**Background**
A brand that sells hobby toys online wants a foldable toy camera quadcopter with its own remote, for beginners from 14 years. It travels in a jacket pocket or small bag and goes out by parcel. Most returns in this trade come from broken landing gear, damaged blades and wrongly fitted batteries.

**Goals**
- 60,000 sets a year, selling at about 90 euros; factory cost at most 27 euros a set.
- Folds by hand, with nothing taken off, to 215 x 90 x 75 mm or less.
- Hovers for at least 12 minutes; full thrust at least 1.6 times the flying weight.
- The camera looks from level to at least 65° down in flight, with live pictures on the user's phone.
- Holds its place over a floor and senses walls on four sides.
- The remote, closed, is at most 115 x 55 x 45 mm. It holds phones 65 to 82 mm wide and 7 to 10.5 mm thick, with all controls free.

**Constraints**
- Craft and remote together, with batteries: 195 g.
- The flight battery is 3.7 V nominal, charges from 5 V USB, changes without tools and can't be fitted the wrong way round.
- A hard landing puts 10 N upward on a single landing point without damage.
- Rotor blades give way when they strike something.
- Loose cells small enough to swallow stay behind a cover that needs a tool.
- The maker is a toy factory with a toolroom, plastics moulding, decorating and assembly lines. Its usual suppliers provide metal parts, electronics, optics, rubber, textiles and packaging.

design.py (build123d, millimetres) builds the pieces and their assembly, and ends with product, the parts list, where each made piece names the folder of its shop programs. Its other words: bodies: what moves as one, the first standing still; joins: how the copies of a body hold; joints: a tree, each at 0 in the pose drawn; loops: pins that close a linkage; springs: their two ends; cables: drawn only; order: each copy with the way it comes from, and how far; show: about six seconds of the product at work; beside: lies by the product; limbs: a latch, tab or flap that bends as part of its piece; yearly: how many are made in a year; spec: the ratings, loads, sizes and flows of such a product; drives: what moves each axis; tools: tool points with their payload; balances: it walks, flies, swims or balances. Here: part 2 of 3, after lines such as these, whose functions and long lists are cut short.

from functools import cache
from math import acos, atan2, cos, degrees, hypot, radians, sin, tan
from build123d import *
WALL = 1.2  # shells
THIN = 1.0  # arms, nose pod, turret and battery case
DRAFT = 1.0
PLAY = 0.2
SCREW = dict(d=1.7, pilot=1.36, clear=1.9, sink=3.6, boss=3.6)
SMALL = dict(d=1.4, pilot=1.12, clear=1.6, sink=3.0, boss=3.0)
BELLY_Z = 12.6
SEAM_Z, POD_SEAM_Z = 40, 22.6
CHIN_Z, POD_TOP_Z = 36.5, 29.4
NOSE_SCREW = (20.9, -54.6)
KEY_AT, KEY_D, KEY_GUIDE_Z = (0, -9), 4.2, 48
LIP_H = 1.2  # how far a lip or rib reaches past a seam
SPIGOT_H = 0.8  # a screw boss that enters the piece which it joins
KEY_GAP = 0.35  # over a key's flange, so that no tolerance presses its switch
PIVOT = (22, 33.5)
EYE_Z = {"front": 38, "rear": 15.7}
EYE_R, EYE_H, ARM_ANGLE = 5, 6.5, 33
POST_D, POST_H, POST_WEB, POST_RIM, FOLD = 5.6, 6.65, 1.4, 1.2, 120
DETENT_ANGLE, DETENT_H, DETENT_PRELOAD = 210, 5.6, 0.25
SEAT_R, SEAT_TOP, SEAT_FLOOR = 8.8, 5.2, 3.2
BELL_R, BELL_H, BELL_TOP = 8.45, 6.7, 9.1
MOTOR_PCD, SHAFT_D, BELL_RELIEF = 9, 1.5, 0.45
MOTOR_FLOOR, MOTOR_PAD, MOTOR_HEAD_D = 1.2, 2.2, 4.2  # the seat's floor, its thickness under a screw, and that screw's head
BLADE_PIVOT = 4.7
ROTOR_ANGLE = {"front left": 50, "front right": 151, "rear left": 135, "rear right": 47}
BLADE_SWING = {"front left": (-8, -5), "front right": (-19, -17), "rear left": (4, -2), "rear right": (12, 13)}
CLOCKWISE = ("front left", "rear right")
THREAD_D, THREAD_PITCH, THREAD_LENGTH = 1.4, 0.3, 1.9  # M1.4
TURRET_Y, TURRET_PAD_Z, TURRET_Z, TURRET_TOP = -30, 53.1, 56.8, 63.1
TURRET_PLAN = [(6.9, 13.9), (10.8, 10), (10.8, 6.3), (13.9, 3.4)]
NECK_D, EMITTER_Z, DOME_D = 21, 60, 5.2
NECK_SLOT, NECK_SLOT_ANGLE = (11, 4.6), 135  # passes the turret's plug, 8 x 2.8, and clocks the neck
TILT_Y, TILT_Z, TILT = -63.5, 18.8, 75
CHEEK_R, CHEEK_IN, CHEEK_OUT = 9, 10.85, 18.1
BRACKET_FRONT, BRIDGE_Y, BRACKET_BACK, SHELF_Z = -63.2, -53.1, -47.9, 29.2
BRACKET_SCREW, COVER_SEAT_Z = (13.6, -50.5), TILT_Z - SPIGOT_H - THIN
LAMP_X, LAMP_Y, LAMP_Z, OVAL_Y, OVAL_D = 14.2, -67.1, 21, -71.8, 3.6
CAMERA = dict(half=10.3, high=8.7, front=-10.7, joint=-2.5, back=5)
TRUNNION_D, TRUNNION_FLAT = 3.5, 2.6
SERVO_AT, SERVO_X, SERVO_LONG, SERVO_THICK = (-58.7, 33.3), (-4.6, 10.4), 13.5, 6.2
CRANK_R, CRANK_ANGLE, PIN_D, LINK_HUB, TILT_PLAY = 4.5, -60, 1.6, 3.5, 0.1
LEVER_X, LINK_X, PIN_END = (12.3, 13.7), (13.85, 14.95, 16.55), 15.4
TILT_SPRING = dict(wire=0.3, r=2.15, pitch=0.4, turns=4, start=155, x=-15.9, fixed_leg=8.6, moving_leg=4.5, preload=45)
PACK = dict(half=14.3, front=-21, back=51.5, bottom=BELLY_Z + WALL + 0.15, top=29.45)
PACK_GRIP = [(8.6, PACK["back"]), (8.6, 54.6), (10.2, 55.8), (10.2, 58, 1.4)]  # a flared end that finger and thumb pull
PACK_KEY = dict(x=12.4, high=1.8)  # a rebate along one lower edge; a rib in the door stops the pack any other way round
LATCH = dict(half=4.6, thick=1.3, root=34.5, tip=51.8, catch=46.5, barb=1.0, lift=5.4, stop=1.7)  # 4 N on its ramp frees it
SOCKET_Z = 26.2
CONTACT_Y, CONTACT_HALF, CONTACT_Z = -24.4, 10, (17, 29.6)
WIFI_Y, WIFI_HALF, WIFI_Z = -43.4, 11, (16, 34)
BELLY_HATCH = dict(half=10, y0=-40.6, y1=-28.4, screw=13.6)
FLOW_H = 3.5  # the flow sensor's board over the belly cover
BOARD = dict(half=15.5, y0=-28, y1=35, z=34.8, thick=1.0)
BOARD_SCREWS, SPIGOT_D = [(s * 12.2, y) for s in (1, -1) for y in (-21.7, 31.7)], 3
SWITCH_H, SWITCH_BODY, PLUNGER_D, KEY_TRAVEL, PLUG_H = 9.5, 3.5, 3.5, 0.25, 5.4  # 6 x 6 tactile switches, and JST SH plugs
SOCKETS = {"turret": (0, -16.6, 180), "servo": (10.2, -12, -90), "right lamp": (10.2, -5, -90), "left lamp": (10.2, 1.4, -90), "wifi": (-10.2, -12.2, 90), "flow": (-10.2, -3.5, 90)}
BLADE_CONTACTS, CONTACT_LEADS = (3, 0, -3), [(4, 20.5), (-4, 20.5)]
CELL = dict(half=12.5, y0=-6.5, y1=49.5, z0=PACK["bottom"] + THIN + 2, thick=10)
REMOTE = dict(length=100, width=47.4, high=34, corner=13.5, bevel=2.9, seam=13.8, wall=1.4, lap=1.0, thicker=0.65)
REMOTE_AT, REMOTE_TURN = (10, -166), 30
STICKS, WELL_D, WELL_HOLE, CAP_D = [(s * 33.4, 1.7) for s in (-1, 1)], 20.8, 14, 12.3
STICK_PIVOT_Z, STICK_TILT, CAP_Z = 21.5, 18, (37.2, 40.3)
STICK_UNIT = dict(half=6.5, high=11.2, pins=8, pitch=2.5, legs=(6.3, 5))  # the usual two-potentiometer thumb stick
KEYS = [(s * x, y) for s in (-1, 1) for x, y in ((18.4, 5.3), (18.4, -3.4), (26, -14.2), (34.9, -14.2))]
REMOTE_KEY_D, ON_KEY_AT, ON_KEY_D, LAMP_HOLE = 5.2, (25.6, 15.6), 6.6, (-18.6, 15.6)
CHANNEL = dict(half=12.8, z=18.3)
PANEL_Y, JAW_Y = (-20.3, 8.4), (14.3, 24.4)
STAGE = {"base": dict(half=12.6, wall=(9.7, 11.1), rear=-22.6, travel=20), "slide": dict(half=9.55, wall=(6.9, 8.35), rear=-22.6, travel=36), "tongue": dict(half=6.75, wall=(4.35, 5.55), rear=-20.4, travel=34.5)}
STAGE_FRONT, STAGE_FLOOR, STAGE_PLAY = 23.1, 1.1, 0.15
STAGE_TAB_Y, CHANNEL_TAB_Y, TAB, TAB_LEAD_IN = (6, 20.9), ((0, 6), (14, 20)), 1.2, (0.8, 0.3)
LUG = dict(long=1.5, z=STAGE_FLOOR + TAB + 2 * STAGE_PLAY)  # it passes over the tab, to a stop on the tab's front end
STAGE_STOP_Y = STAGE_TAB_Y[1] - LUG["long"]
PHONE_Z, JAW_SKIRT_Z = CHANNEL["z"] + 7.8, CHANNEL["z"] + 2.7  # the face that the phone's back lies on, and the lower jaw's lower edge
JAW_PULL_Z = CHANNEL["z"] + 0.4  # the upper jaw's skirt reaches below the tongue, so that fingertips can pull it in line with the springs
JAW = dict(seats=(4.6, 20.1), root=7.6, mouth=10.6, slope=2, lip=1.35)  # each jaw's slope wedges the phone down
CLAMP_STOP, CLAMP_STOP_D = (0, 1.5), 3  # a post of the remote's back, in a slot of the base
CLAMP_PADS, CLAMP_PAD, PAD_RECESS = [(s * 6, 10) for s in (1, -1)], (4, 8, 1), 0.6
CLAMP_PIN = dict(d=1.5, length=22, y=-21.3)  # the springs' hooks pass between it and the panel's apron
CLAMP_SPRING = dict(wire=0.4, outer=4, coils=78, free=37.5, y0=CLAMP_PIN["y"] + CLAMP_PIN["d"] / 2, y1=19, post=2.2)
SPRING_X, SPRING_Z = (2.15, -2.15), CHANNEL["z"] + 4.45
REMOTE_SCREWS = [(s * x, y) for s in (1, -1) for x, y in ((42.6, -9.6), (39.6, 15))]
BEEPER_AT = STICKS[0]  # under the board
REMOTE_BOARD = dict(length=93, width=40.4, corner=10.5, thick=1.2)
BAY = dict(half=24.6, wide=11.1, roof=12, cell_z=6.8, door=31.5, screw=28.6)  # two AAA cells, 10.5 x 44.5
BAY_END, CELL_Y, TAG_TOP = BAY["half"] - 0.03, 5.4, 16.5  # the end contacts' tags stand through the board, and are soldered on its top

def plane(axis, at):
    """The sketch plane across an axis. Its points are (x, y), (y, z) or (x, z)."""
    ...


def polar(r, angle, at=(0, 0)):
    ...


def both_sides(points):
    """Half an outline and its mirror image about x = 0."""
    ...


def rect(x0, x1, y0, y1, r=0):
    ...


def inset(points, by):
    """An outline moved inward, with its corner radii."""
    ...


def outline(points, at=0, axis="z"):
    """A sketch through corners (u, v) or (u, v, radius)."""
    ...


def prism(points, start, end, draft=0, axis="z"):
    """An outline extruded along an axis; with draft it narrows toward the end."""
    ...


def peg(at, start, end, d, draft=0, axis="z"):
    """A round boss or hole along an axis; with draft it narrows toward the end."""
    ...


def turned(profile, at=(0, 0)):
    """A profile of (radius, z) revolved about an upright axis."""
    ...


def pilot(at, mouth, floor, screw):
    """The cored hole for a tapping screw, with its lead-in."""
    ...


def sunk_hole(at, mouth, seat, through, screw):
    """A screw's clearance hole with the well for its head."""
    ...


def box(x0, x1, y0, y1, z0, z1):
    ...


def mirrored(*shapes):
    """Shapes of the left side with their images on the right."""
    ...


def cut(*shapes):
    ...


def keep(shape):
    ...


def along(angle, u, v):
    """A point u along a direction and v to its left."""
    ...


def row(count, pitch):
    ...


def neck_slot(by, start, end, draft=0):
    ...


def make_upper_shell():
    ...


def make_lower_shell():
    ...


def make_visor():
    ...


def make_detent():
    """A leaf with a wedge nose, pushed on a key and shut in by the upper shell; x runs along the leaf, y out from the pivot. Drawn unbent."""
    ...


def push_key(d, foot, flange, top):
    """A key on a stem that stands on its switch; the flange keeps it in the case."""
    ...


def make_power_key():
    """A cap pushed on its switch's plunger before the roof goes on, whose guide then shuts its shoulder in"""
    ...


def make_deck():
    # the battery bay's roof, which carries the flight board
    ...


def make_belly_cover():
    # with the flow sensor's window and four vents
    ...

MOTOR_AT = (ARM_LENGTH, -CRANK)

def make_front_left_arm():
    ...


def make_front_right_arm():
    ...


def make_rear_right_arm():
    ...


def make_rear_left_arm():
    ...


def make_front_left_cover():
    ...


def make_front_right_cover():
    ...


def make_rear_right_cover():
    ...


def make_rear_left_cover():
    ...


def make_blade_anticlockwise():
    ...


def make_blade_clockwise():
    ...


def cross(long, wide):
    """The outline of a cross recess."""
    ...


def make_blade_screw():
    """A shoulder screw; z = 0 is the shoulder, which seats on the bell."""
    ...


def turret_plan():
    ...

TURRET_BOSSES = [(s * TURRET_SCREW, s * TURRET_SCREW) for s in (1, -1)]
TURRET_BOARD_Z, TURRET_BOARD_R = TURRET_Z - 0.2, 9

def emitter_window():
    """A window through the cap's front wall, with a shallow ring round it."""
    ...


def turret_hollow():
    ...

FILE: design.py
def make_turret_cap():
    plan, (side, ear_y) = turret_plan(), TURRET_PLAN[2]
    with BuildPart() as part:
        loft([outline(plan, TURRET_Z), outline(inset(plan, 0.08), TURRET_TOP - 0.3), outline(inset(plan, 0.38), TURRET_TOP)], ruled=True)
        cut(*mirrored(prism(rect(side - 0.1, 16, -ear_y - 1, ear_y + 1), TURRET_TOP - 0.25, TURRET_TOP + 1)))
        cut(turret_hollow())
        add([peg(at, TURRET_TOP - 0.5, TURRET_BOARD_Z + 0.8, SMALL["boss"] + 0.1, 0.6) for at in TURRET_BOSSES])
        # a tube down to the board, tied to the bosses, shuts the receiver off from the emitters' stray light
        add([peg((0, 0), TURRET_TOP - 0.5, TURRET_BOARD_Z + 0.8, DOME_D + 2.7, 0.6), Rot(0, 0, 45) * prism(rect(-5.5, 5.5, -0.7, 0.7), TURRET_TOP - 0.5, TURRET_BOARD_Z + 1.3, 0.6)])
        cut(*[pilot(at, TURRET_BOARD_Z + 0.8, TURRET_TOP - 1, SMALL) for at in TURRET_BOSSES])
        r = DOME_D / 2
        cut(turned([(0, TURRET_Z), (r + 0.42, TURRET_Z), (r + 0.33, TURRET_TOP - 1.15), (r + 0.1, TURRET_TOP - 0.9), (r + 0.1, TURRET_TOP + 1), (0, TURRET_TOP + 1)]), *[Rot(0, 0, a) * emitter_window() for a in (0, 90, 180, 270)])
    return part.part


def make_turret_neck():
    r, z = NECK_D / 2, TURRET_PAD_Z
    with BuildPart() as part:
        add([turned([(0, z), (r - 0.1, z), (r, TURRET_Z), (0, TURRET_Z)]), neck_slot(THIN, z, z - 1.4, 5)])
        add(prism(inset(turret_plan(), THIN + 0.22), TURRET_Z - 0.1, TURRET_Z + 0.9))
        cut(peg((0, 0), TURRET_Z + 1, z + THIN, 2 * (TURRET_BOARD_R + 0.3), DRAFT), neck_slot(0, z + 2, z - 2, DRAFT))
        add([peg(at, z + 0.5, TURRET_BOARD_Z, 3.7) for at in TURRET_BOSSES])
        cut(*[peg(at, z - 1, TURRET_Z, SMALL["clear"] + 0.1, 0.6) for at in TURRET_BOSSES])
    return part.part


# ---- Nose pod

def cheek_profile(upper, wall):
    """The side of the bracket or of its cover, in y and z."""
    r, back = CHEEK_R - wall, BRACKET_BACK - wall
    centre, z = (TILT_Y, TILT_Z), TILT_Z - (1 if upper else -1) * bool(wall)
    with BuildSketch(Plane.YZ) as sketch:
        with BuildLine():
            start, top = polar(r, 180, centre), polar(r, 93 if upper else 270, centre)
            ThreePointArc(start, polar(r, 135 if upper else 225, centre), top)
            if upper:
                front, high = BRACKET_FRONT + wall, CHIN_Z - 0.02 + bool(wall)
                rest = [(front - 0.2 + 0.3 * wall, top[1]), (front - 0.08 + 0.3 * wall, high), (back - 0.3, high)]
            else:
                rest = [(-54.5 - 0.3 * wall, top[1] + 0.2), (-51.8 - 0.8 * wall, 12.5 + 0.6 * wall), (-50.6 - 0.7 * wall, 15.4 + 0.7 * wall), (back - 0.1, 16.3 + 0.9 * wall)]
            Polyline(top, *rest, (back, z), *([(start[0], z)] if wall else []), start)
        make_face()
    return sketch.sketch.face()


def cheek_gap(upper, wall=0.0):
    """The room between the cheeks, in which the camera swings."""
    end = SHELF_Z + wall if upper else TILT_Z - 12
    return prism(rect(-CHEEK_IN - 1.05 * wall, CHEEK_IN + 1.05 * wall, -80, BRIDGE_Y + 1.05 * wall), TILT_Z - (1 if upper else -1) * 1.5, end, -0.6 if wall else 0.6)


def pod_body(upper, wall):
    """The solid bracket or cover, or the room that lies a wall further in."""
    way = 1 if upper else -1
    with BuildPart() as part:
        extrude(cheek_profile(upper, wall), 20, both=True)
        keep(prism(rect(wall - CHEEK_OUT, CHEEK_OUT - wall, -80, -40), TILT_Z - way * 2, TILT_Z + way * 20, 0.7))
        if not wall:
            sides = part.faces().filter_by(lambda f: abs(f.normal_at().X) > 0.99)
            fillet([e for f in sides for e in f.edges() if 0.5 < way * (e.center().Z - TILT_Z) < CHEEK_R + 0.1 and e.center().Y < -55], 0.9)
        cut(cheek_gap(upper, wall))
    return part.part


def trunnion_seats():
    return [peg((TILT_Y, TILT_Z), -CHEEK_IN - 1.5, CHEEK_IN + 1.5, TRUNNION_D + TILT_PLAY, axis="x")]


def cable_notch():
    return prism(rect(-8, -2, TILT_Z - 1, TILT_Z + 2.5), BRIDGE_Y - 1, BRIDGE_Y + 1.5, axis="y")


def servo_pocket():
    return prism(rect(-CHEEK_IN - 1, CHEEK_IN + 1, BRACKET_FRONT + THIN - 0.02, BRIDGE_Y), CHIN_Z + 0.1, SHELF_Z + THIN, 0.6)


def servo_notch():
    """Lets the servo's tail into the back wall, which the body's bulkhead covers."""
    return prism(rect(SERVO_X[0] - 2.2, SERVO_X[1] + 0.4, BRACKET_BACK - 1.8, BRACKET_BACK + 1), CHIN_Z + 0.1, SHELF_Z + THIN, 0.6)


def horn_notch():
    """Lets the servo come in beside its place, so that its pin can enter the link."""
    return box(CHEEK_IN - 0.5, CHEEK_IN + 1.4, SERVO_AT[0] - 2.2, SERVO_AT[0] + 4.2, SHELF_Z - 1.8, SHELF_Z + 1.1)


def lamp_notches():
    return mirrored(prism([(LAMP_X - 1.6, TILT_Z - 1), (LAMP_X + 1.6, TILT_Z - 1), (LAMP_X + 1.55, LAMP_Z + 1.55, 1.5), (LAMP_X - 1.55, LAMP_Z + 1.55, 1.5)], -75, LAMP_Y - 0.9, axis="y"))


def lamp_recesses():
    """The oval that runs up each cheek from its lamp."""
    return mirrored(peg((LAMP_X, OVAL_Y), TILT_Z + CHEEK_R, LAMP_Z, OVAL_D, 0.6))


def make_nose_bracket():
    with BuildPart() as part:
        add(pod_body(True, 0))
        cut(pod_body(True, THIN))
        add(mirrored(peg(BRACKET_SCREW, CHIN_Z - 0.02, TILT_Z, SCREW["boss"] + 0.3, 0.6), prism(rect(BRACKET_SCREW[0], CHEEK_OUT - 0.5, BRACKET_SCREW[1] - 0.7, BRACKET_SCREW[1] + 0.7), CHIN_Z - 0.02, TILT_Z, 0.6)))
        # each boss ends in a spigot for the chin and one for the cover; the link leans on a rib until the servo's pin has entered it
        add(mirrored(peg(BRACKET_SCREW, CHIN_Z - 0.1, CHIN_Z + SPIGOT_H, SCREW["boss"] + 0.14, 4), peg(BRACKET_SCREW, TILT_Z + 0.1, TILT_Z - SPIGOT_H, SCREW["boss"] - 0.1, 4)))
        rest = SERVO_AT[0] + crank_pin()[0] - LINK_HUB / 2 - 0.2
        add(prism(rect(LINK_X[1] + 0.4, CHEEK_OUT - 0.6, rest - 1.1, rest), CHIN_Z - 0.02, SHELF_Z - 2, 0.6))
        # a saddle behind each oval seats the lamp
        with BuildPart():
            add(mirrored(prism(rect(CHEEK_IN, CHEEK_OUT, -75, LAMP_Y - 1), TILT_Z + CHEEK_R, LAMP_Z, 0.6)))
            keep(pod_body(True, THIN / 2))
        cut(*trunnion_seats(), cable_notch(), horn_notch(), servo_pocket(), servo_notch(), *lamp_notches(), *lamp_recesses())
        cut(*mirrored(pilot(BRACKET_SCREW, CHIN_Z + SPIGOT_H, CHIN_Z - 4.4, SCREW), pilot(BRACKET_SCREW, TILT_Z - SPIGOT_H, TILT_Z + 4.4, SCREW)))
    return part.part


def make_bracket_cover():
    with BuildPart() as part:
        add(pod_body(False, 0))
        cut(pod_body(False, THIN + 0.15))
        with BuildPart():
            add(mirrored(peg(BRACKET_SCREW, TILT_Z - 8, TILT_Z, 5.4, 0.6)))
            keep(pod_body(False, 0))
        cut(*trunnion_seats())
        cut(*mirrored(peg(BRACKET_SCREW, TILT_Z - 9, COVER_SEAT_Z, SCREW["sink"], 0.6), peg(BRACKET_SCREW, TILT_Z - 3, TILT_Z + 1, SCREW["clear"]), peg(BRACKET_SCREW, TILT_Z + 1, TILT_Z - SPIGOT_H, SCREW["boss"] - 0.05)))
    return part.part


def camera_outline(by=0.0):
    return inset(rect(-CAMERA["half"], CAMERA["half"], -CAMERA["high"], CAMERA["high"], 1.8), by)


def make_camera_window():
    """The camera's front half, of tinted PC; about the tilt axis."""
    front, joint = CAMERA["front"], CAMERA["joint"]
    with BuildPart() as part:
        loft([outline(camera_outline(by), y, "y") for by, y in ((0, joint), (0.12, front + 1.1), (0.95, front))], ruled=True)
        cut(prism(camera_outline(1.1), joint + 0.1, front + 1.2, DRAFT, axis="y"))
    return part.part


def make_camera_back():
    joint, back = CAMERA["joint"], CAMERA["back"]
    with BuildPart() as part:
        loft([outline(camera_outline(by), y, "y") for by, y in ((0.04, joint), (0, 0), (0.08, back - 0.8), (0.8, back))], ruled=True)
        cut(prism(camera_outline(1.1), joint - 0.1, back - WALL, DRAFT, axis="y"))
        # tabs that locate the window, posts for the camera module, trunnions, and the cable's slot
        for s in (1, -1):
            add(prism(rect(-4, 4, *sorted((s * 6.1, s * 7.3))), back - 0.5, joint - 1.5, 0.6, axis="y"))
            add(prism(rect(-4, 4, *sorted((s * 7, s * 8))), back - 0.5, joint + 0.05, 0.6, axis="y"))
            add([peg((s * 5.5, z), back - 0.5, -2, 2, 0.6, axis="y") for z in (3.5, -3.5)])
            add(peg((0, 0), s * (CAMERA["half"] - 0.5), s * (CHEEK_IN - 0.25), TRUNNION_D + 1.2, axis="x"))
            add(peg((0, 0), s * (CAMERA["half"] - 0.5), s * (LEVER_X[0] - 0.05), TRUNNION_D, axis="x"))
        add(peg((0, 0), LEVER_X[0] - 0.1, LEVER_X[1], TRUNNION_D, axis="x") & prism(rect(-TRUNNION_FLAT / 2, TRUNNION_FLAT / 2, -3, 3), 0, 20, axis="x"))
        # the right trunnion runs on as the spring's arbor, with an arm and a pin for its leg
        add([peg((0, 0), 0.1 - LEVER_X[0], TILT_SPRING["x"] - 0.4, TRUNNION_D, axis="x"), prism(rect(-LEVER_X[1], -LEVER_X[0], -1.1, 1.1), -1, -CRANK_R - 1.1),
             peg((0, -CRANK_R), 0.1 - LEVER_X[1], -PIN_END, PIN_D, axis="x")])
        cut(prism(rect(-8, -2, -0.8, 0.8, 0.5), back - 2, back + 1, axis="y"))
    return part.part


def crank_pin():
    return polar(CRANK_R, CRANK_ANGLE)


def make_tilt_lever():
    with BuildPart() as part:
        with BuildSketch(plane("x", LEVER_X[0])):
            Circle(2.8)
            with Locations(polar(CRANK_R / 2, CRANK_ANGLE)):
                SlotCenterToCenter(CRANK_R, 3, rotation=CRANK_ANGLE)
            with BuildSketch(mode=Mode.SUBTRACT):
                Circle(TRUNNION_D / 2 - 0.04)
                Rectangle(TRUNNION_FLAT - 0.08, 6, mode=Mode.INTERSECT)
        extrude(amount=LEVER_X[1] - LEVER_X[0])
        add(peg(crank_pin(), LEVER_X[1], PIN_END, PIN_D, axis="x"))
        chamfer(part.edges().sort_by(Axis.X)[-1], 0.3)
    return part.part


LINK_LENGTH = hypot(SERVO_AT[0] - TILT_Y, SERVO_AT[1] - TILT_Z)
LINK_ANGLE = degrees(atan2(SERVO_AT[1] - TILT_Z, SERVO_AT[0] - TILT_Y))


def make_tilt_link():
    """Its hubs reach to the cheek's outer wall, which keeps it on its pins."""
    ends = [(0, 0), (LINK_LENGTH, 0)]
    with BuildPart() as part:
        with BuildSketch(plane("x", LINK_X[0])):
            with Locations((LINK_LENGTH / 2, 0)):
                SlotCenterToCenter(LINK_LENGTH, 2)
        extrude(amount=LINK_X[1] - LINK_X[0])
        add([peg(at, LINK_X[0], LINK_X[2], LINK_HUB, axis="x") for at in ends])
        cut(*[peg(at, 13, 17, PIN_D + TILT_PLAY, axis="x") for at in ends])
        cut(*[peg(at, LINK_X[0], LINK_X[0] + 0.35, PIN_D + TILT_PLAY + 0.6, 45, axis="x") for at in ends])
    return part.part


def tilt_spring_path():
    """About the tilt axis: the fixed leg's tip, the coil's two ends, the moving leg's tip, and the angle that the coil sweeps."""
    spring = TILT_SPRING
    end = 270 - degrees(acos((spring["r"] + (spring["wire"] + PIN_D) / 2) / CRANK_R))
    sweep_angle = 360 * spring["turns"] + end - spring["start"]
    x0, x1 = spring["x"], spring["x"] + spring["pitch"] * sweep_angle / 360
    ends = ((x0, spring["start"], -spring["fixed_leg"]), (x0, spring["start"], 0), (x1, end, 0), (x1, end, spring["moving_leg"]))
    return *(Vector(x, *along(angle, spring["r"], leg)) for x, angle, leg in ends), sweep_angle


def make_tilt_spring():
    """One leg bears on the bracket's front wall, the other on the camera's pin."""
    fixed, start, end, moving, _ = tilt_spring_path()
    r, wire = TILT_SPRING["r"], TILT_SPRING["wire"] / 2
    with BuildPart() as part:
        add(peg((0, 0), start.X - wire, end.X + wire, 2 * (r + wire), axis="x"))
        add([Solid.make_cylinder(wire - 0.005, (tip - root).length, Plane(root, z_dir=tip - root)) for root, tip in ((start, fixed), (end, moving))])
        cut(peg((0, 0), start.X - 1, end.X + 1, 2 * (r - wire), axis="x"))
    return part.part


# ---- Battery case

LID_Z = PACK["top"] - THIN


def pack_plan(by=0.0):
    return inset(both_sides([(PACK["half"], PACK["front"], 1.6), (PACK["half"], PACK["back"], 1.6), *PACK_GRIP]), by)


def pack_rebate(by=0.0):
    """The keying rebate, or that moved into the pack."""
    x, z = PACK_KEY["x"] - by, PACK["bottom"] + PACK_KEY["high"] + by
    return prism([(x - 0.06, PACK["bottom"] - 1), (x, z), (20, z), (20, PACK["bottom"] - 1)], PACK["front"] - 1, PACK["back"] + 1, axis="y")


def pack_room(wall):
    with BuildPart() as part:
        add(prism(pack_plan(1.1 * wall), LID_Z + 0.01, PACK["bottom"] + wall, 0.6))
        cut(pack_rebate(wall))
    return part.part


def pack_notches():
    """Openings for the power socket and for the Micro-USB socket."""
    notch = lambda a, b: [(a, SOCKET_Z - 2.1), (b, SOCKET_Z - 2.1), (b + 0.1, LID_Z + 1), (a - 0.1, LID_Z + 1)]
    return [prism(notch(-5.1, 5.1), PACK["front"] - 1, PACK["front"] + 1.5, axis="y"), prism(notch(-16.4, -8.45), PACK["half"] - 1.5, PACK["half"] + 1, axis="x")]


def make_battery_tray():
    z, latch = PACK["bottom"], LATCH
    with BuildPart() as part:
        add(prism(pack_plan(), LID_Z, z, 0.6))
        cut(pack_room(THIN), pack_rebate())
        # ribs under the protection module, and a partition before the cell with a notch for its leads
        add([prism(rect(-13.5, 13.5, y - 0.65, y + 0.65), z + 0.5, top, 0.6).cut(pack_rebate(THIN / 2)) for y, top in ((-17.5, SOCKET_Z - 3), (-8.6, SOCKET_Z - 3), (-7.55, LID_Z - 0.9))])
        cut(prism(both_sides([(7.3, SOCKET_Z - 1.6), (7.5, LID_Z)]), -9, -6, axis="y"))
        # the latch: a tongue in the floor, with a ramp that is also its button
        add(prism([(latch["root"] - 3, z + THIN), (latch["root"] - 1, z + latch["thick"]), (latch["tip"], z + latch["thick"]), (latch["tip"], z + THIN)], -latch["half"], latch["half"], axis="x"))
        cut(prism(both_sides([(latch["half"], latch["tip"]), (latch["half"], latch["root"]), (latch["half"] + 1.1, latch["root"]), (latch["half"] + 1.1, latch["tip"] + 1.1)]), z - 1, z + 2))
        add(prism([(latch["catch"] - 7.5, z), (latch["catch"] - 3, z - latch["barb"]), (latch["catch"], z - latch["barb"]), (latch["catch"], z)], 0.6 - latch["half"], latch["half"] - 0.6, axis="x"))
        cut(*pack_notches())
    return part.part


def make_battery_lid():
    with BuildPart() as part:
        add(prism(pack_plan(), LID_Z, PACK["top"], 3))
        add(mirrored(prism(rect(PACK["half"] - 2.2, PACK["half"] - 1.2, -5, PACK["back"] - 4), LID_Z, LID_Z - 0.8)))
        add(prism(rect(-7, 7, PACK_GRIP[-1][1] - 2.2, PACK_GRIP[-1][1] - 1.2), LID_Z, LID_Z - 0.8))
        # a rib behind the cell stops the latch's tip before the tongue can reach the pouch
        add(prism(rect(-LATCH["half"], LATCH["half"], LATCH["tip"] - 1.4, LATCH["tip"] - 0.2), LID_Z, PACK["bottom"] + LATCH["thick"] + LATCH["stop"], 0.6))
    return part.part


# ---- Remote, lying on its back; y runs up its face

def remote_plan(by=0.0):
    return inset(rect(-REMOTE["length"] / 2, REMOTE["length"] / 2, -REMOTE["width"] / 2, REMOTE["width"] / 2, REMOTE["corner"]), by)


def remote_half(face, wall):
    """Half of the case from the seam to the face at that height, with its bevel; or the room a wall further in."""
    seam, bevel = REMOTE["seam"], REMOTE["bevel"]
    way = 1 if face > seam else -1
    rows = [(wall, seam - way * 2 * bool(wall)), (wall + 0.2, face - way * (bevel + 0.45 * wall)), (bevel + 0.2 + 0.45 * wall, face - way * wall)]
    return Solid.make_loft([outline(remote_plan(by), z).outer_wire() for by, z in rows], ruled=True)


def front_body(wall):
    """The front half with the clamp's channel and the sticks' wells."""
    high, half, well, hole = REMOTE["high"], CHANNEL["half"] + 0.85 * wall, WELL_D / 2, WELL_HOLE / 2
    dish = [(0, high - 2 - wall), (hole + 0.3 * wall, high - 2 - wall), (well + 0.3 * wall, high - 0.4 - wall), (well + 0.3 * wall + 0.02, high + 1), (0, high + 1)]
    with BuildPart() as part:
        add(remote_half(high, wall))
        cut(prism(both_sides([(half, CHANNEL["z"] - 0.85 * wall), (half + 0.18, high + 1)]), -30, 30, axis="y"), *(turned(dish, at) for at in STICKS))
    return part.part


def remote_lip(gap):
    """What the half lap at the seam takes up: the back's lip, or with a gap the front's rebate."""
    return prism(remote_plan(REMOTE["lap"] + 0.06 - gap), REMOTE["seam"] - 0.1, REMOTE["seam"] + LIP_H + 2 * gap, 1)


def tabs(wall, spans, z):
    """Tabs that stand in from a wall at x over a stage's flange, and the windows below them, through which the mould forms their undersides."""
    return (mirrored(*(box(wall - TAB, wall + 0.5, *span, z, z + TAB) for span in spans)),
            mirrored(*(box(wall - TAB, wall + 0.05, *span, z - 4, z) for span in spans)))


def stage_z(name):
    """The underside of a stage."""
    return CHANNEL["z"] + 0.05 + list(STAGE).index(name) * (STAGE_FLOOR + 0.05)


def channel_tabs():
    return tabs(CHANNEL["half"], CHANNEL_TAB_Y, stage_z("base") + STAGE_FLOOR + STAGE_PLAY - 0.05)


def make_remote_front():
    high, wall, floor = REMOTE["high"], REMOTE["wall"], CHANNEL["z"]
    board_top, (lugs, windows) = REMOTE["seam"] + REMOTE_BOARD["thick"], channel_tabs()
    pads = [rect(x - CLAMP_PAD[0] / 2, x + CLAMP_PAD[0] / 2, y - CLAMP_PAD[1] / 2, y + CLAMP_PAD[1] / 2) for x, y in CLAMP_PADS]
    with BuildPart() as part:
        add(front_body(0))
        cut(front_body(wall), remote_lip(0.06))
        add([*(peg(at, high - wall / 2, board_top, SCREW["boss"] + 0.3, 0.6) for at in REMOTE_SCREWS), *lugs, *(prism(inset(pad, -1), floor - 0.5, floor - PAD_RECESS - THIN) for pad in pads)])
        with BuildSketch(Plane.XY.offset(high + 1)):
            with Locations(STICKS):
                Circle(WELL_HOLE / 2)
            with Locations(KEYS):
                Circle(REMOTE_KEY_D / 2 + PLAY)
            with Locations(ON_KEY_AT):
                Circle(ON_KEY_D / 2 + PLAY)
            with Locations(LAMP_HOLE):
                Circle(0.6)
        extrude(amount=-6, mode=Mode.SUBTRACT)
        cut(*windows, *(prism(inset(pad, -0.1), floor + 0.1, floor - PAD_RECESS) for pad in pads), peg(CLAMP_STOP, floor - 2, floor + 1, CLAMP_STOP_D + PLAY))
        cut(*[pilot(at, board_top, board_top + 6, SCREW) for at in REMOTE_SCREWS])
    return part.part


def door_plan(by=0.0):
    return inset(rect(-BAY["door"], BAY["door"], -BAY["wide"] - 1.7, BAY["wide"] + 1.7, 3), by)


def door_screws():
    return [(s * BAY["screw"], 0) for s in (1, -1)]


def back_body(wall):
    """The back half with the cells' bay and the door's recess. Its side wall is thicker, to carry the lip."""
    bay = inset(rect(-BAY["half"], BAY["half"], -BAY["wide"], BAY["wide"]), -0.8 * wall - 0.1)
    with BuildPart() as part:
        add(remote_half(0, wall))
        if wall:
            keep(prism(remote_plan(wall + REMOTE["thicker"]), REMOTE["seam"] + LIP_H + 0.1, 0, 0.6))
        cut(prism(bay, -1, BAY["roof"] + 0.8 * wall, 0.6), prism(door_plan(-0.15 - 0.8 * wall), -1, 1.2 + 0.8 * wall))
    return part.part


def contact_slots():
    """Where the two end contacts' tags pass through the bay's roof."""
    return [box(BAY["half"] - 1.2, BAY["half"] - 0.1, y - 1.2, y + 1.2, BAY["roof"] - 1, BAY["roof"] + 2) for y in (-CELL_Y, CELL_Y)]


def make_remote_back():
    # the cells' bay, screw wells, ribs under the board, the clamp's stop and the beeper's slots
    wall, seam = REMOTE["wall"], REMOTE["seam"]
    with BuildPart() as part:
        add([back_body(0), remote_lip(0)])
        cut(back_body(wall))
        add([*(peg(at, wall / 2, seam, 6.2, 0.6) for at in REMOTE_SCREWS), *(peg(at, 1.8, 6.4, SCREW["boss"] + 0.1, 0.6) for at in door_screws()),
             *(box(x - 0.5, x + 0.5, -9, 9, BAY["roof"] + 0.5, seam) for x in (-18, 18)), peg(CLAMP_STOP, BAY["roof"] + 0.5, stage_z("base") + STAGE_FLOOR - 0.1, CLAMP_STOP_D + 0.06, 0.6),
             *(prism(rect(s * 30 - 0.6, s * 30 + 0.6, y - 2.5, y + 2.5), wall / 2, seam, 0.6) for s in (1, -1) for y in (-17.6, 17.6))])
        cut(*[sunk_hole(at, 0, seam - 1.3, seam, SCREW) for at in REMOTE_SCREWS], *[pilot(at, 1.2, 6.6, SCREW) for at in door_screws()], *contact_slots())
        with BuildSketch():
            with Locations((BEEPER_AT[0] - 5.4, BEEPER_AT[1])), GridLocations(3.4, 1, 3, 1):
                SlotOverall(10, 2, rotation=90)
        extrude(amount=wall, mode=Mode.SUBTRACT)
    return part.part


def make_remote_door():
    with BuildPart() as part:
        add(prism(door_plan(), 0, 1.2))
        cut(*[turned([(0, -0.1), (1.75, -0.1), (1.65, 0), (0.95, 0.7), (0.95, 1.3), (0, 1.3)], at) for at in door_screws()])
    return part.part


def stage_tabs(name):
    """Those of the base or the slide, over the flanges of the next stage, each with a lead-in behind and a stop in front; and their windows."""
    wall, (y0, y1), (run, rise) = STAGE[name]["wall"][0], STAGE_TAB_Y, TAB_LEAD_IN
    z = stage_z(name) + 2 * STAGE_FLOOR + STAGE_PLAY
    top = z + 2 * TAB + PLAY
    side = [(y0, z + rise), (y0 + run, z), (y1, z), (y1, top), (STAGE_STOP_Y, top), (STAGE_STOP_Y, z + TAB), (y0, z + TAB)]
    return mirrored(prism(side, wall - TAB, wall + 0.5, axis="x")), mirrored(box(wall - TAB, wall + 0.05, y0, y1, z - 4, z + rise))

def stage_lugs(name):
    """Lugs on a stage's walls, which meet the stops at the end of the travel, and the notches in its flanges through which the mould forms their undersides."""
    stage, z = STAGE[name], stage_z(name) + LUG["z"]
    wall, front = stage["wall"][1], STAGE_STOP_Y - stage["travel"]
    span = (front - LUG["long"], front)
    return mirrored(box(wall - 0.3, stage["half"], *span, z, z + TAB)), mirrored(box(wall - 0.05, stage["half"] + 0.05, *span, z - 4, z))


def stage_channel(name, top):
    """A floor with two flanges and two walls, whose rear ends bear on the springs' pin."""
    stage, z = STAGE[name], stage_z(name)
    lugs, windows = stage_tabs(name)
    with BuildPart() as part:
        add(prism(rect(-stage["half"], stage["half"], stage["rear"], STAGE_FRONT, 0.5), z, z + STAGE_FLOOR))
        add(mirrored(prism(rect(*stage["wall"], CLAMP_SPRING["y0"] - 0.04, STAGE_FRONT), z + 0.5, top, 0.6)))
        cut(*windows)
        add(lugs)
    return part.part


def make_clamp_base():
    stage, z = STAGE["base"], stage_z("base")
    with BuildPart() as part:
        add(stage_channel("base", PHONE_Z))
        add(mirrored(box(stage["wall"][0] + 0.1, stage["wall"][1] - 0.1, stage["rear"], CLAMP_SPRING["y0"] + 1, z + 0.5, SPRING_Z - CLAMP_PIN["d"] / 2)))
        with BuildSketch(Plane.XY.offset(z)):
            with Locations((CLAMP_STOP[0], CLAMP_STOP[1] - stage["travel"] / 2)):
                SlotCenterToCenter(stage["travel"] - PLAY, CLAMP_STOP_D + PLAY, rotation=90)
        extrude(amount=STAGE_FLOOR, mode=Mode.SUBTRACT)
    return part.part


def make_clamp_slide():
    lugs, notches = stage_lugs("slide")
    with BuildPart() as part:
        add([stage_channel("slide", PHONE_Z - STAGE_PLAY), *lugs])
        cut(*notches)
    return part.part


JAW_TOP = PHONE_Z + JAW["mouth"] + JAW["lip"]
JAW_POCKET = rect(-5.3, 5.3, JAW["seats"][1] + THIN + 0.1, JAW_Y[1] - WALL)


def tongue_room(by=0.0):
    stage = STAGE["tongue"]
    return prism(rect(-stage["wall"][0] - by, stage["wall"][0] + by, stage["rear"] - 1, STAGE_FRONT - STAGE_FLOOR + by), stage_z("tongue") - 0.1, PHONE_Z - STAGE_PLAY - STAGE_FLOOR + by, 0.6)


def make_clamp_tongue():
    """It roofs the springs, which hook on two posts, and ends in a tenon for the upper jaw."""
    stage, z, spring, top = STAGE["tongue"], stage_z("tongue"), CLAMP_SPRING, PHONE_Z - STAGE_PLAY
    lugs, notches = stage_lugs("tongue")
    with BuildPart() as part:
        add(prism(rect(-stage["half"], stage["half"], stage["rear"], STAGE_FRONT + 0.07), z, z + STAGE_FLOOR))
        add([prism(rect(-stage["wall"][1], stage["wall"][1], stage["rear"], STAGE_FRONT + 0.07), z + STAGE_FLOOR, top, 0.6), *lugs])
        cut(tongue_room(), *notches)
        add([peg((x, spring["y1"] + spring["post"] / 2), top - 0.5, z + 0.1, spring["post"] + 0.05, 0.6) for x in SPRING_X])
        add(prism(inset(JAW_POCKET, 0.07), top, JAW_TOP - JAW["lip"] - 0.4, 0.6))
    return part.part


def jaw_hook(seat, edge, foot):
    """A jaw's face in y and z, from its foot up to the edge of its lip."""
    way = 1 if edge > seat else -1
    return [(seat - way * 0.011 * (PHONE_Z + JAW["root"] - foot), foot), (seat, PHONE_Z + JAW["root"]), (seat + way * JAW["slope"], PHONE_Z + JAW["mouth"]), (edge, PHONE_Z + JAW["mouth"])]


def jaw_blank(low=JAW_SKIRT_Z):
    """The width of both jaws, with a bevel along their top."""
    half = CHANNEL["half"] - 0.15
    return prism(both_sides([(half, low), (half - 0.18, JAW_TOP - 0.4), (half - 0.58, JAW_TOP)]), -30, 30, axis="y")


def panel_room(by=0.0):
    half, rear, wall = STAGE["base"]["wall"][1] + 0.06 + by, STAGE["base"]["rear"] - 0.05 - by, JAW["seats"][0] - WALL - 0.1 + by
    return [prism(rect(-half, half, rear, PANEL_Y[1]), JAW_SKIRT_Z - 0.1, PHONE_Z + by, 0.6), prism(rect(0.06 - half, half - 0.06, PANEL_Y[0] + THIN - by, wall), PHONE_Z - 0.1, JAW_TOP - JAW["lip"] + by, 0.6)]


def make_remote_panel():
    """The raised strip, which is the phone's lower jaw; a low apron behind it shuts in the springs' pin."""
    (y0, y1), rear, apron = PANEL_Y, STAGE["base"]["rear"] - THIN - 0.05, PHONE_Z + THIN
    side = [(rear, JAW_SKIRT_Z), *jaw_hook(JAW["seats"][0], y1, JAW_SKIRT_Z), (y1 - 0.02, JAW_TOP, 0.7), (y0, JAW_TOP, 0.7), (y0 - 0.12, apron), (rear + 0.07, apron, 0.5)]
    with BuildPart() as part:
        add(prism(side, -20, 20, axis="x"))
        keep(jaw_blank())
        cut(*panel_room())
        add(mirrored(box(STAGE["base"]["wall"][0], STAGE["base"]["wall"][1] + 0.5, rear + 0.5, CLAMP_SPRING["y0"] - 0.2, SPRING_Z + CLAMP_PIN["d"] / 2 + 0.1, PHONE_Z + 0.1)))
    return part.part


def make_phone_clamp():
    """The upper jaw. Its skirt covers the ends of the three stages, takes them home, and is the hold by which they are drawn out."""
    (y0, y1), foot, skirt = JAW_Y, PHONE_Z + 0.05, JAW_POCKET[2][1]
    side = [*jaw_hook(JAW["seats"][1], y0, foot), (y0 + 0.02, JAW_TOP, 0.4), (y1 - 0.17, JAW_TOP, 0.5), (y1, JAW_PULL_Z), (skirt + 0.05, JAW_PULL_Z), (skirt, foot)]
    with BuildPart() as part:
        add(prism(side, -20, 20, axis="x"))
        keep(jaw_blank(JAW_PULL_Z))
        cut(*[prism(pocket, foot, JAW_TOP - JAW["lip"] - 0.2, 0.6) for pocket in (JAW_POCKET, *(rect(*sorted((s * 6.3, s * 11.4)), JAW_POCKET[0][1], skirt) for s in (1, -1)))])
        cut(prism(rect(-11.3, 11.3, y0 - 1, y1 - 1.4, 0.5), JAW_TOP - 0.25, JAW_TOP + 1))
    return part.part


def make_clamp_spring():
    """An extension spring; its hooks go round the pin and round a post of the tongue, and are left off"""
    with BuildPart() as part:
        r, length = CLAMP_SPRING["outer"] / 2, CLAMP_SPRING["y1"] - CLAMP_SPRING["y0"]
        add(turned([(r - CLAMP_SPRING["wire"], 0), (r, 0), (r, length), (r - CLAMP_SPRING["wire"], length)]))
    return part.part


KEY_FLANGE = REMOTE["high"] - REMOTE["wall"] - KEY_GAP


def remote_key(d):
    return push_key(d, REMOTE["seam"] + REMOTE_BOARD["thick"] + SWITCH_H, KEY_FLANGE, REMOTE["high"] + 0.9)


def make_remote_key():
    return remote_key(REMOTE_KEY_D)


def make_remote_power_key():
    return remote_key(ON_KEY_D)


STEM = (1.9, 1.2)  # the stick's flat stem


def make_stick_cap():
    r, (low, top) = CAP_D / 2, CAP_Z
    with BuildPart() as part:
        add(turned([(0, low - 1.2), (2, low - 1.2), (2.05, top - 1.7), (r - 1.1, top - 1.5), (r - 1, low), (r, low), (r - 0.05, top, 1), (3.6, top), (2.9, top - 0.5), (0, top - 0.7)]))
        with BuildSketch(Plane.XY.offset(top - 0.9)):
            with PolarLocations(2.35, 16):
                Rectangle(1.5, 0.35)
        extrude(amount=0.7)
        wide, thick = (size / 2 + 0.05 for size in STEM)
        cut(box(-wide, wide, -thick, thick, low - 2, top - 1.7))
    return part.part


# ---- Bare circuit boards, underside on z = 0

def board(plan, holes, thick, slots=()):
    with BuildPart() as part:
        with BuildSketch():
            add(plan)
            for at, d in holes:
                with Locations(at):
                    Circle(d / 2, mode=Mode.SUBTRACT)
            for slot in slots:
                add(outline(slot), mode=Mode.SUBTRACT)
        extrude(amount=thick)
    return part.part


FLIGHT_PLAN = rect(-BOARD["half"], BOARD["half"], BOARD["y0"], BOARD["y1"], 2)
CONTACT_PLAN = rect(-CONTACT_HALF, CONTACT_HALF, -CONTACT_Z[1], -CONTACT_Z[0], 0.6)
REMOTE_BOARD_PLAN = rect(-REMOTE_BOARD["length"] / 2, REMOTE_BOARD["length"] / 2, -REMOTE_BOARD["width"] / 2, REMOTE_BOARD["width"] / 2, REMOTE_BOARD["corner"])
REMOTE_AERIAL, TAG_SLOTS = (9.5, 17), [(BAY_END - 0.2, y) for y in (CELL_Y, -CELL_Y)]
TURRET_BOARD_T, EMITTER_R, EMITTER_LEAD = 0.8, 7.4, 1.5
# Holes for the turret's wires, in the order of its plug, at both ends of the neck's slot
TURRET_HOLES = [polar(4.9, NECK_SLOT_ANGLE + angle) for angle in (164, 180, 196, -24, -8, 8, 24)]


def make_flight_board():
    return board(outline(FLIGHT_PLAN), [(at, SPIGOT_D + 0.3) for at in BOARD_SCREWS], BOARD["thick"])


def make_contact_board():
    return board(outline(CONTACT_PLAN), [], 1.0)


def make_turret_board():
    return board(Face(Wire.make_circle(TURRET_BOARD_R)), [(at, SMALL["clear"]) for at in TURRET_BOSSES], TURRET_BOARD_T)


def make_remote_board():
    return board(outline(REMOTE_BOARD_PLAN), [*((at, SCREW["clear"]) for at in REMOTE_SCREWS), (CLAMP_STOP, CLAMP_STOP_D + 0.3)], REMOTE_BOARD["thick"], [rect(x - 0.3, x + 0.3, y - 1.25, y + 1.25, 0.25) for x, y in TAG_SLOTS])


# ---- Bought parts

def pan_screw(d, length, head, high, point):
    with BuildPart() as part:
        tip = [(0.15, -length), (d / 2, 0.8 * d - length)] if point else [(d / 2 - 0.2, -length), (d / 2, 0.2 - length)]
        add(turned([(0, -length), *tip, (d / 2, 0), (head / 2, 0), (head / 2, high, 0.55 * high), (0, high)]))
        cut(prism(cross(0.55 * head, 0.14 * head), high + 0.1, 0.4 * high))
    return part.part


def make_tapping_screw(d, length):
    return pan_screw(d, length, round(1.9 * d, 1), round(0.83 * d, 2), True)


def make_motor_screw():
    """M1.6 x 4 with a washer head: 11 MPa on the arm at 0.04 N m."""
    return solid(pan_screw(1.6, 4, 3.2, 1.3, False), peg((0, 0), 0, 0.35, MOTOR_HEAD_D))


STATOR = dict(teeth=9, r=7, z0=3.1, z1=6.1, tube=2.6)
MAGNETS, BEARING = 12, dict(d=4, high=2, z=(0.2, 4.9))
BELL_WALL = 0.65  # it carries the magnets' flux from pole to pole


def make_motor_base():
    with BuildPart() as part:
        add(turned([(BEARING["d"] / 2, 0), (7.1, 0), (7.3, 1.9), (STATOR["tube"], 1.9), (STATOR["tube"], 6.9), (BEARING["d"] / 2, 6.9), (BEARING["d"] / 2, 4.9), (1.5, 4.9), (1.5, 2.2), (BEARING["d"] / 2, 2.2)]))
        cut(*[peg(polar(MOTOR_PCD / 2, a), -1, 2, 1.6) for a in (0, 120, 240)], *[peg(polar(5.4, a), -1, 2, 2.8) for a in (60, 180, 300)])
    return part.part


def make_motor_stator():
    with BuildPart() as part:
        with BuildSketch(Plane.XY.offset(STATOR["z0"])):
            Circle(STATOR["r"])
            Circle(STATOR["r"] - 0.7, mode=Mode.SUBTRACT)
            with PolarLocations(STATOR["r"] - 0.4, STATOR["teeth"], 180 / STATOR["teeth"]):
                Rectangle(1.4, 1.2, mode=Mode.SUBTRACT)
            with PolarLocations(4.8, STATOR["teeth"]):
                Rectangle(3.6, 1.1)
            Circle(3.3)
            Circle(STATOR["tube"], mode=Mode.SUBTRACT)
        extrude(amount=STATOR["z1"] - STATOR["z0"])
    return part.part


def make_motor_winding():
    z0, z1 = STATOR["z0"], STATOR["z1"]
    with BuildPart() as coil:
        add(prism(rect(-1.15, 1.15, z0 - 0.65, z1 + 0.65, 0.8), 3.5, 6.1, axis="x"))
        cut(box(3, 7, -0.56, 0.56, z0, z1))
    with BuildPart() as part:
        with PolarLocations(0, STATOR["teeth"]):
            add(coil.part)
        add(turned([(3.7, z0 - 0.9), (4.3, z0 - 0.9), (4.3, z0 - 0.3), (3.7, z0 - 0.3)]))
    return part.part


def make_motor_bearing():
    with BuildPart() as part:
        add(turned([(SHAFT_D / 2 + 0.02, 0), (BEARING["d"] / 2, 0), (BEARING["d"] / 2, BEARING["high"]), (SHAFT_D / 2 + 0.02, BEARING["high"])]))
    return part.part


def make_motor_bell():
    rim, roof, shaft = BELL_TOP - BELL_H, BELL_TOP - 1.9, SHAFT_D / 2
    with BuildPart() as part:
        add(turned([(0, -0.8), (shaft, -0.8), (shaft, -0.2), (0.55, -0.2), (0.55, 0.15), (shaft, 0.15), (shaft, 6.95), (1.2, 6.95), (1.2, roof), (BELL_R - BELL_WALL, roof), (BELL_R - BELL_WALL, rim), (BELL_R, rim),
                    (BELL_R, BELL_TOP, 0.8), (1.1, BELL_TOP), (1.1, BELL_TOP - 0.3), (shaft, BELL_TOP - 0.3), (shaft, BELL_TOP), (0, BELL_TOP)]))
        for angle in (60, 120, 240, 300):
            cut(prism([(*along(angle, 1.6, 0), 0.9), (*along(angle, 6.9, -3.3), 1.3), (*along(angle, 7.2, 0), 4), (*along(angle, 6.9, 3.3), 1.3)], roof - 0.1, BELL_TOP + 1))
        cut(*[peg((s * BLADE_PIVOT, 0), z, BELL_TOP + 1, d) for s in (1, -1) for z, d in ((roof - 0.1, THREAD_D), (BELL_TOP - BELL_RELIEF, THREAD_D + 0.15))])
    return part.part


def make_motor_magnets():
    with BuildPart() as part:
        with BuildSketch(Plane.XY.offset(STATOR["z0"] - 0.2)):
            Circle(BELL_R - BELL_WALL)
            Circle(STATOR["r"] + 0.2, mode=Mode.SUBTRACT)
            with PolarLocations(STATOR["r"] + 0.2, MAGNETS):
                Rectangle(0.7, 0.5, mode=Mode.SUBTRACT)
        extrude(amount=STATOR["z1"] - STATOR["z0"] + 0.4)
    return part.part


def make_motor_clip():
    with BuildPart() as part:
        add(turned([(0.55, -0.2), (1.5, -0.2), (1.5, 0.12), (0.55, 0.12)]))
    return part.part


def make_lamp(lead, bend=0.0):
    """A 3 mm LED along z, its flange on z = 0; with bend its leads turn toward -y for that length."""
    with BuildPart() as part:
        add(turned([(0, 0), (1.9, 0), (1.9, 1), (1.5, 1), (1.5, 5.2, 1.45), (0, 5.2)]))
        for x in (-1.27, 1.27):
            add(box(x - 0.25, x + 0.25, -0.25, 0.25, -lead, 0))
            if bend:
                add(box(x - 0.25, x + 0.25, -bend, 0.25, -lead, 0.5 - lead))
    return part.part


def make_receiver():
    """An infrared receiver in a round 5 mm case, standing on z = 0."""
    with BuildPart() as part:
        add(turned([(0, 0), (2.8, 0), (2.8, 1), (DOME_D / 2, 1), (DOME_D / 2, 9.4, DOME_D / 2 - 0.05), (0, 9.4)]))
    return part.part


def solid(*shapes, less=()):
    with BuildPart() as part:
        add(list(shapes))
        if less:
            cut(*less)
    return part.part


def make_door_screw():
    """Countersunk tapping screw 1.7 x 5; z = 0 is the top of its head."""
    return solid(turned([(0, -5), (0.15, -5), (0.85, -3.7), (0.85, -0.8), (1.6, -0.05), (1.6, 0), (0, 0)]), less=[prism(cross(1.7, 0.45), 0.1, -0.6)])


def make_board_screw():
    """Tapping screw 1.4 x 4 with a washer head."""
    return solid(make_tapping_screw(SMALL["d"], 4), peg((0, 0), 0, 0.35, 4.4))


def make_servo_case():
    """13.5 x 6.2 x 16, lying on the bracket's shelf."""
    (y, z), half = SERVO_AT, SERVO_THICK / 2
    return solid(box(*SERVO_X, y - half, y - half + SERVO_LONG, z - half, z + half), peg(SERVO_AT, SERVO_X[1], SERVO_X[1] + 1, 5, axis="x"), less=[peg(SERVO_AT, SERVO_X[1] - 2, SERVO_X[1] + 2, 2.9, axis="x")])


def make_servo_horn():
    """The output shaft with its horn and crank pin, about the servo's axis."""
    with BuildPart() as part:
        with BuildSketch(plane("x", LEVER_X[0])):
            Circle(2)
            with Locations(polar(CRANK_R / 2, CRANK_ANGLE)):
                SlotCenterToCenter(CRANK_R, 2.8, rotation=CRANK_ANGLE)
        extrude(amount=LEVER_X[1] - LEVER_X[0])
        add([peg((0, 0), SERVO_X[1] - 1.95, LEVER_X[0], 2.8, axis="x"), peg(crank_pin(), LEVER_X[1], PIN_END, PIN_D, axis="x")])
        chamfer(part.edges().sort_by(Axis.X)[-1], 0.3)
    return part.part


def make_camera_module():
    return solid(box(-7, 7, -3, -2, -5, 5), box(-4, 4, -6, -3, -4, 4), peg((0, 0), -6, -9, 6.5, axis="y"), box(-4.2, 0, -2, -0.8, -1.5, 1.5))


def make_wifi_module():
    y, (z0, z1) = WIFI_Y, WIFI_Z
    return solid(box(-WIFI_HALF, WIFI_HALF, y, y + 1, z0, z1), box(-7, 3, y + 1, y + 2.4, z0 + 3, z0 + 12), box(-8, -2, y + 1, y + 2.6, z1 - 3.5, z1), box(2, 8, y + 1, y + 2.6, z1 - 3.5, z1))


def make_heat_sink():
    """12 x 12 x 4 on the video module's chip, its fins upright over the belly's vents."""
    y, z = WIFI_Y + 2.4, WIFI_Z[0] + 2
    return solid(box(-8, 4, y, y + 4, z, z + 12), less=[box(x - 2.8, x - 1.2, y + 1, y + 5, z - 1, z + 13) for x in row(5, 2.2)])


FLOW_Y, FLOW_Z = (BELLY_HATCH["y0"] + BELLY_HATCH["y1"]) / 2, BELLY_Z + FLOW_H


def make_flow_module():
    return solid(box(-9.3, 9.3, FLOW_Y - 5.4, FLOW_Y + 5.4, FLOW_Z, FLOW_Z + 0.8), box(-3, 3, FLOW_Y - 3, FLOW_Y + 3, FLOW_Z - 1.5, FLOW_Z),
                 peg((0, FLOW_Y), FLOW_Z - 1.5, BELLY_Z - 0.6, 4.6), box(-8.5, -3.5, FLOW_Y - 1.5, FLOW_Y + 1.5, FLOW_Z + 0.8, FLOW_Z + 2.4))


def make_socket(ways):
    """An upright JST SH socket with its plug in it."""
    return solid(box(-ways / 2 - 1, ways / 2 + 1, -1.45, 1.45, 0, 4.25), box(-ways / 2 - 0.5, ways / 2 + 0.5, -1, 1, 4.25, PLUG_H))


def make_key_switch():
    return solid(box(-3, 3, -3, 3, 0, SWITCH_BODY), less=[peg((0, 0), SWITCH_BODY - 1 - KEY_TRAVEL, SWITCH_H, PLUNGER_D + 0.06)])


def make_switch_plunger():
    return solid(peg((0, 0), SWITCH_BODY - 1, SWITCH_H, PLUNGER_D))


def make_barometer_foam():
    return solid(box(-2.8, 2.8, -2.8, 2.8, 0, 3), less=[box(-1.6, 1.6, -1.6, 1.6, -1, 1.2)])


LEAD_Y, LEAD_PITCH = -1.8, 0.75  # the motor's three leads in the arm's channel


def make_lead_sleeve():
    return solid(prism(rect(-1.29, 1.29, -0.54, 0.54, 0.3), 0, 10, axis="x"), less=[prism(rect(-1.11, 1.11, -0.36, 0.36, 0.3), -1, 11, axis="x")])


def make_ring(bore):
    """An O-ring of 1 mm cord."""
    return solid(Solid.make_torus(bore / 2 + 0.5, 0.5))


def blades(play):
    return [box(x - 0.3 - play, x + 0.3 + play, CONTACT_Y + 2, PACK["front"] + 4.5 + 10 * play, SOCKET_Z - 1.1 - play, SOCKET_Z + 1.1 + play) for x in BLADE_CONTACTS]


def make_blade_plug():
    return solid(box(-5, 5, CONTACT_Y + 1, PACK["front"] - 0.3, SOCKET_Z - 2, SOCKET_Z + 2), *blades(0))


def make_protection_module():
    """Protection and charging circuit, with the pack's power socket and a Micro-USB socket."""
    z = SOCKET_Z - 2
    return solid(box(-12.9, 12.9, PACK["front"] + 1.3, -8.3, z - 1, z), box(-5, 5, PACK["front"], PACK["front"] + 6, z, z + 4),
                 box(9, PACK["half"] - 0.2, -16.15, -8.65, z, z + 2.6), box(-9, -3, -13, -9, z, z + 1.4), less=[*blades(0.035), box(10, 15, -15.8, -9, z + 0.35, z + 2.25)])


def make_cell():
    return solid(prism(rect(-CELL["half"], CELL["half"], CELL["z0"], CELL["z0"] + CELL["thick"], 2), CELL["y0"], CELL["y1"], axis="y"))


def make_cell_tape():
    return solid(box(-2.5, 2.5, CELL["y0"] + 4, CELL["y1"] - 3, CELL["z0"] - 2, CELL["z0"]))


def make_stick_unit():
    """A frame 13 x 13 x 11.2 with a potentiometer on two of its sides, over their rows of pins."""
    z, half, pins = REMOTE["seam"] + REMOTE_BOARD["thick"], STICK_UNIT["half"], STICK_UNIT["pins"]
    top = z + STICK_UNIT["high"]
    return solid(box(-half, half, -half, half, z, top), box(half, pins + 1.5, -4.75, 4.75, z, top - 0.5), box(-4.75, 4.75, half, pins + 1.5, z, top - 0.5),
                 less=[Pos(0, 0, STICK_PIVOT_Z) * Solid.make_sphere(3.04), turned([(0, STICK_PIVOT_Z), (1.6, STICK_PIVOT_Z), (4, top + 0.1), (0, top + 0.1)])])


def make_stick_lever():
    """The stick's lever with its dust dome, about its pivot."""
    top = CAP_Z[1] - 1.7 - STICK_PIVOT_Z
    dome = solid(Solid.make_sphere(11.1), less=[Solid.make_sphere(10.4), box(-12, 12, -12, 12, -12, 8)])
    return solid(Solid.make_sphere(3), peg((0, 0), 0, CAP_Z[0] - 1.4 - STICK_PIVOT_Z, 3), dome, box(-STEM[0] / 2, STEM[0] / 2, -STEM[1] / 2, STEM[1] / 2, 8, top))


def make_clamp_pin():
    return solid(peg((0, 0), -CLAMP_PIN["length"] / 2, CLAMP_PIN["length"] / 2, CLAMP_PIN["d"], axis="x"))


def make_clamp_pad():
    wide, long, thick = CLAMP_PAD
    return solid(box(-wide / 2, wide / 2, -long / 2, long / 2, 0, thick))


def make_aaa_cell():
    return solid(turned([(0, 0), (5.15, 0, 0.5), (5.15, 43.1, 0.5), (1.85, 43.1), (1.85, 44.3), (0, 44.3)]))


CELL_GAPS = {"spring": 3.6, "button": 0.64}  # from a contact's plate to the cell


def cell_contact(kinds, tag):
    """A plated contact on the bay's end wall at x = 0, facing -x: a conical spring or a button for each cell, and a solder tag."""
    ys, z = [y for y, _ in kinds], BAY["cell_z"]
    with BuildPart() as part:
        add(box(-0.3, 0, min(ys) - 4.4, max(ys) + 4.4, z - 4.5, BAY["roof"]))
        for y, kind in kinds:
            reach = CELL_GAPS[kind] + (0.3 if kind == "spring" else 0)
            add(peg((y, z), -0.3, -0.3 - reach, 6 if kind == "spring" else 3.5, 20, axis="x"))
            cut(peg((y, z), 0.01, -0.1 - reach, 5.8 if kind == "spring" else 3.3, 20, axis="x"))
        if tag:
            add(box(-0.3, -0.1, ys[0] - 1.1, ys[0] + 1.1, BAY["roof"] - 0.5, TAG_TOP))
    return part.part


def make_minus_contact():
    return cell_contact([(-CELL_Y, "spring")], True)


def make_plus_contact():
    return cell_contact([(CELL_Y, "button")], True)


def make_bridge_contact():
    return cell_contact([(-CELL_Y, "spring"), (CELL_Y, "button")], False)


# ---- Where things stand

ARMS = {"front left": (1, -1), "front right": (-1, -1), "rear left": (1, 1), "rear right": (-1, 1)}
ANTICLOCKWISE = [name for name in ARMS if name not in CLOCKWISE]
FLIP = Rot(180, 0, 0)
ON_TILT, ON_TURRET = Pos(0, TILT_Y, TILT_Z), Pos(0, TURRET_Y)
ON_REMOTE = Pos(*REMOTE_AT) * Rot(0, 0, REMOTE_TURN)
BOARD_TOP, REMOTE_BOARD_TOP = BOARD["z"] + BOARD["thick"], REMOTE["seam"] + REMOTE_BOARD["thick"]


def hand(name):
    """1 for an arm that is shaped as the front left one, -1 for its mirror image."""
    return -ARMS[name][0] * ARMS[name][1]


def on_arm(name, x=0.0, y=0.0, z=0.0):
    sx, sy = ARMS[name]
    turn = degrees(atan2(sy * sin(radians(ARM_ANGLE)), sx * cos(radians(ARM_ANGLE))))
    return Pos(sx * PIVOT[0], sy * PIVOT[1], EYE_Z[name.split()[0]]) * Rot(0, 0, turn) * Pos(x, y * hand(name), z)


def on_motor(name, z=0.0):
    return on_arm(name, *MOTOR_AT, SEAT_FLOOR + z)


def on_bell(name):
    return Pos(on_motor(name).position) * Rot(0, 0, ROTOR_ANGLE[name])


def on_blade(name, k):
    return on_bell(name) * Rot(0, 0, 180 * k) * Pos(BLADE_PIVOT, 0, BELL_TOP) * Rot(0, 0, BLADE_SWING[name][k])


def on_detent(name):
    """The detent is flat, so one moulding serves both hands: turned over for the front left's."""
    place = on_arm(name) * Rot(0, 0, hand(name) * (DETENT_ANGLE + ARM_ANGLE + 90))
    return place * Pos(0, 0, DETENT_H) * FLIP if hand(name) > 0 else place


def on_socket(name):
    x, y, turn = SOCKETS[name]
    return Pos(x, y, BOARD_TOP) * Rot(0, 0, turn)


if __name__ == "__main__":
    screw_5, screw_6 = (make_tapping_screw(SCREW["d"], length) for length in (5, 6))
    small_5, small_10 = (make_tapping_screw(SMALL["d"], length) for length in (5, 10))
    base, stator, winding, bearing = make_motor_base(), make_motor_stator(), make_motor_winding(), make_motor_bearing()
    bell, magnets, clip, motor_screw = make_motor_bell(), make_motor_magnets(), make_motor_clip(), make_motor_screw()
    clockwise, anticlockwise, blade_screw, detent = make_blade_clockwise(), make_blade_anticlockwise(), make_blade_screw(), make_detent()
    emitter, lamp = make_lamp(EMITTER_LEAD, EMITTER_Z - TURRET_BOARD_Z - TURRET_BOARD_T), make_lamp(1.2)
    damper, pad, board_screw, spring = make_ring(SPIGOT_D), make_clamp_pad(), make_board_screw(), make_clamp_spring()
    socket_2, switch, plunger, tape, sleeve = make_socket(2), make_key_switch(), make_switch_plunger(), make_cell_tape(), make_lead_sleeve()
    key, cap, stick, lever, aaa, door_screw = make_remote_key(), make_stick_cap(), make_stick_unit(), make_stick_lever(), make_aaa_cell(), make_door_screw()
    assembly = Compound(children=[
        make_lower_shell(),  # Lower shell-1
        make_upper_shell(),  # Upper shell-1
        make_visor(),  # Visor-1
        make_deck(),  # Deck-1
        make_belly_cover(),  # Belly cover-1
        Pos(*KEY_AT) * make_power_key(),  # Power key-1
        on_arm("front left") * make_front_left_arm(),  # Front left arm-1
        on_arm("front right") * make_front_right_arm(),  # Front right arm-1
        on_arm("rear left") * make_rear_left_arm(),  # Rear left arm-1
        on_arm("rear right") * make_rear_right_arm(),  # Rear right arm-1
        on_arm("front left") * make_front_left_cover(),  # Front left cover-1
        on_arm("front right") * make_front_right_cover(),  # Front right cover-1
        on_arm("rear left") * make_rear_left_cover(),  # Rear left cover-1
        on_arm("rear right") * make_rear_right_cover(),  # Rear right cover-1
        *[on_detent(name) * detent for name in ARMS],  # Detent
        *[on_arm(name, z=POST_H - POST_WEB) * FLIP * screw_5 for name in ARMS],  # Hinge screw
        *[Pos(s * NOSE_SCREW[0], NOSE_SCREW[1], SEAM_Z + 0.4) * FLIP * screw_5 for s in (1, -1)],  # Nose screw
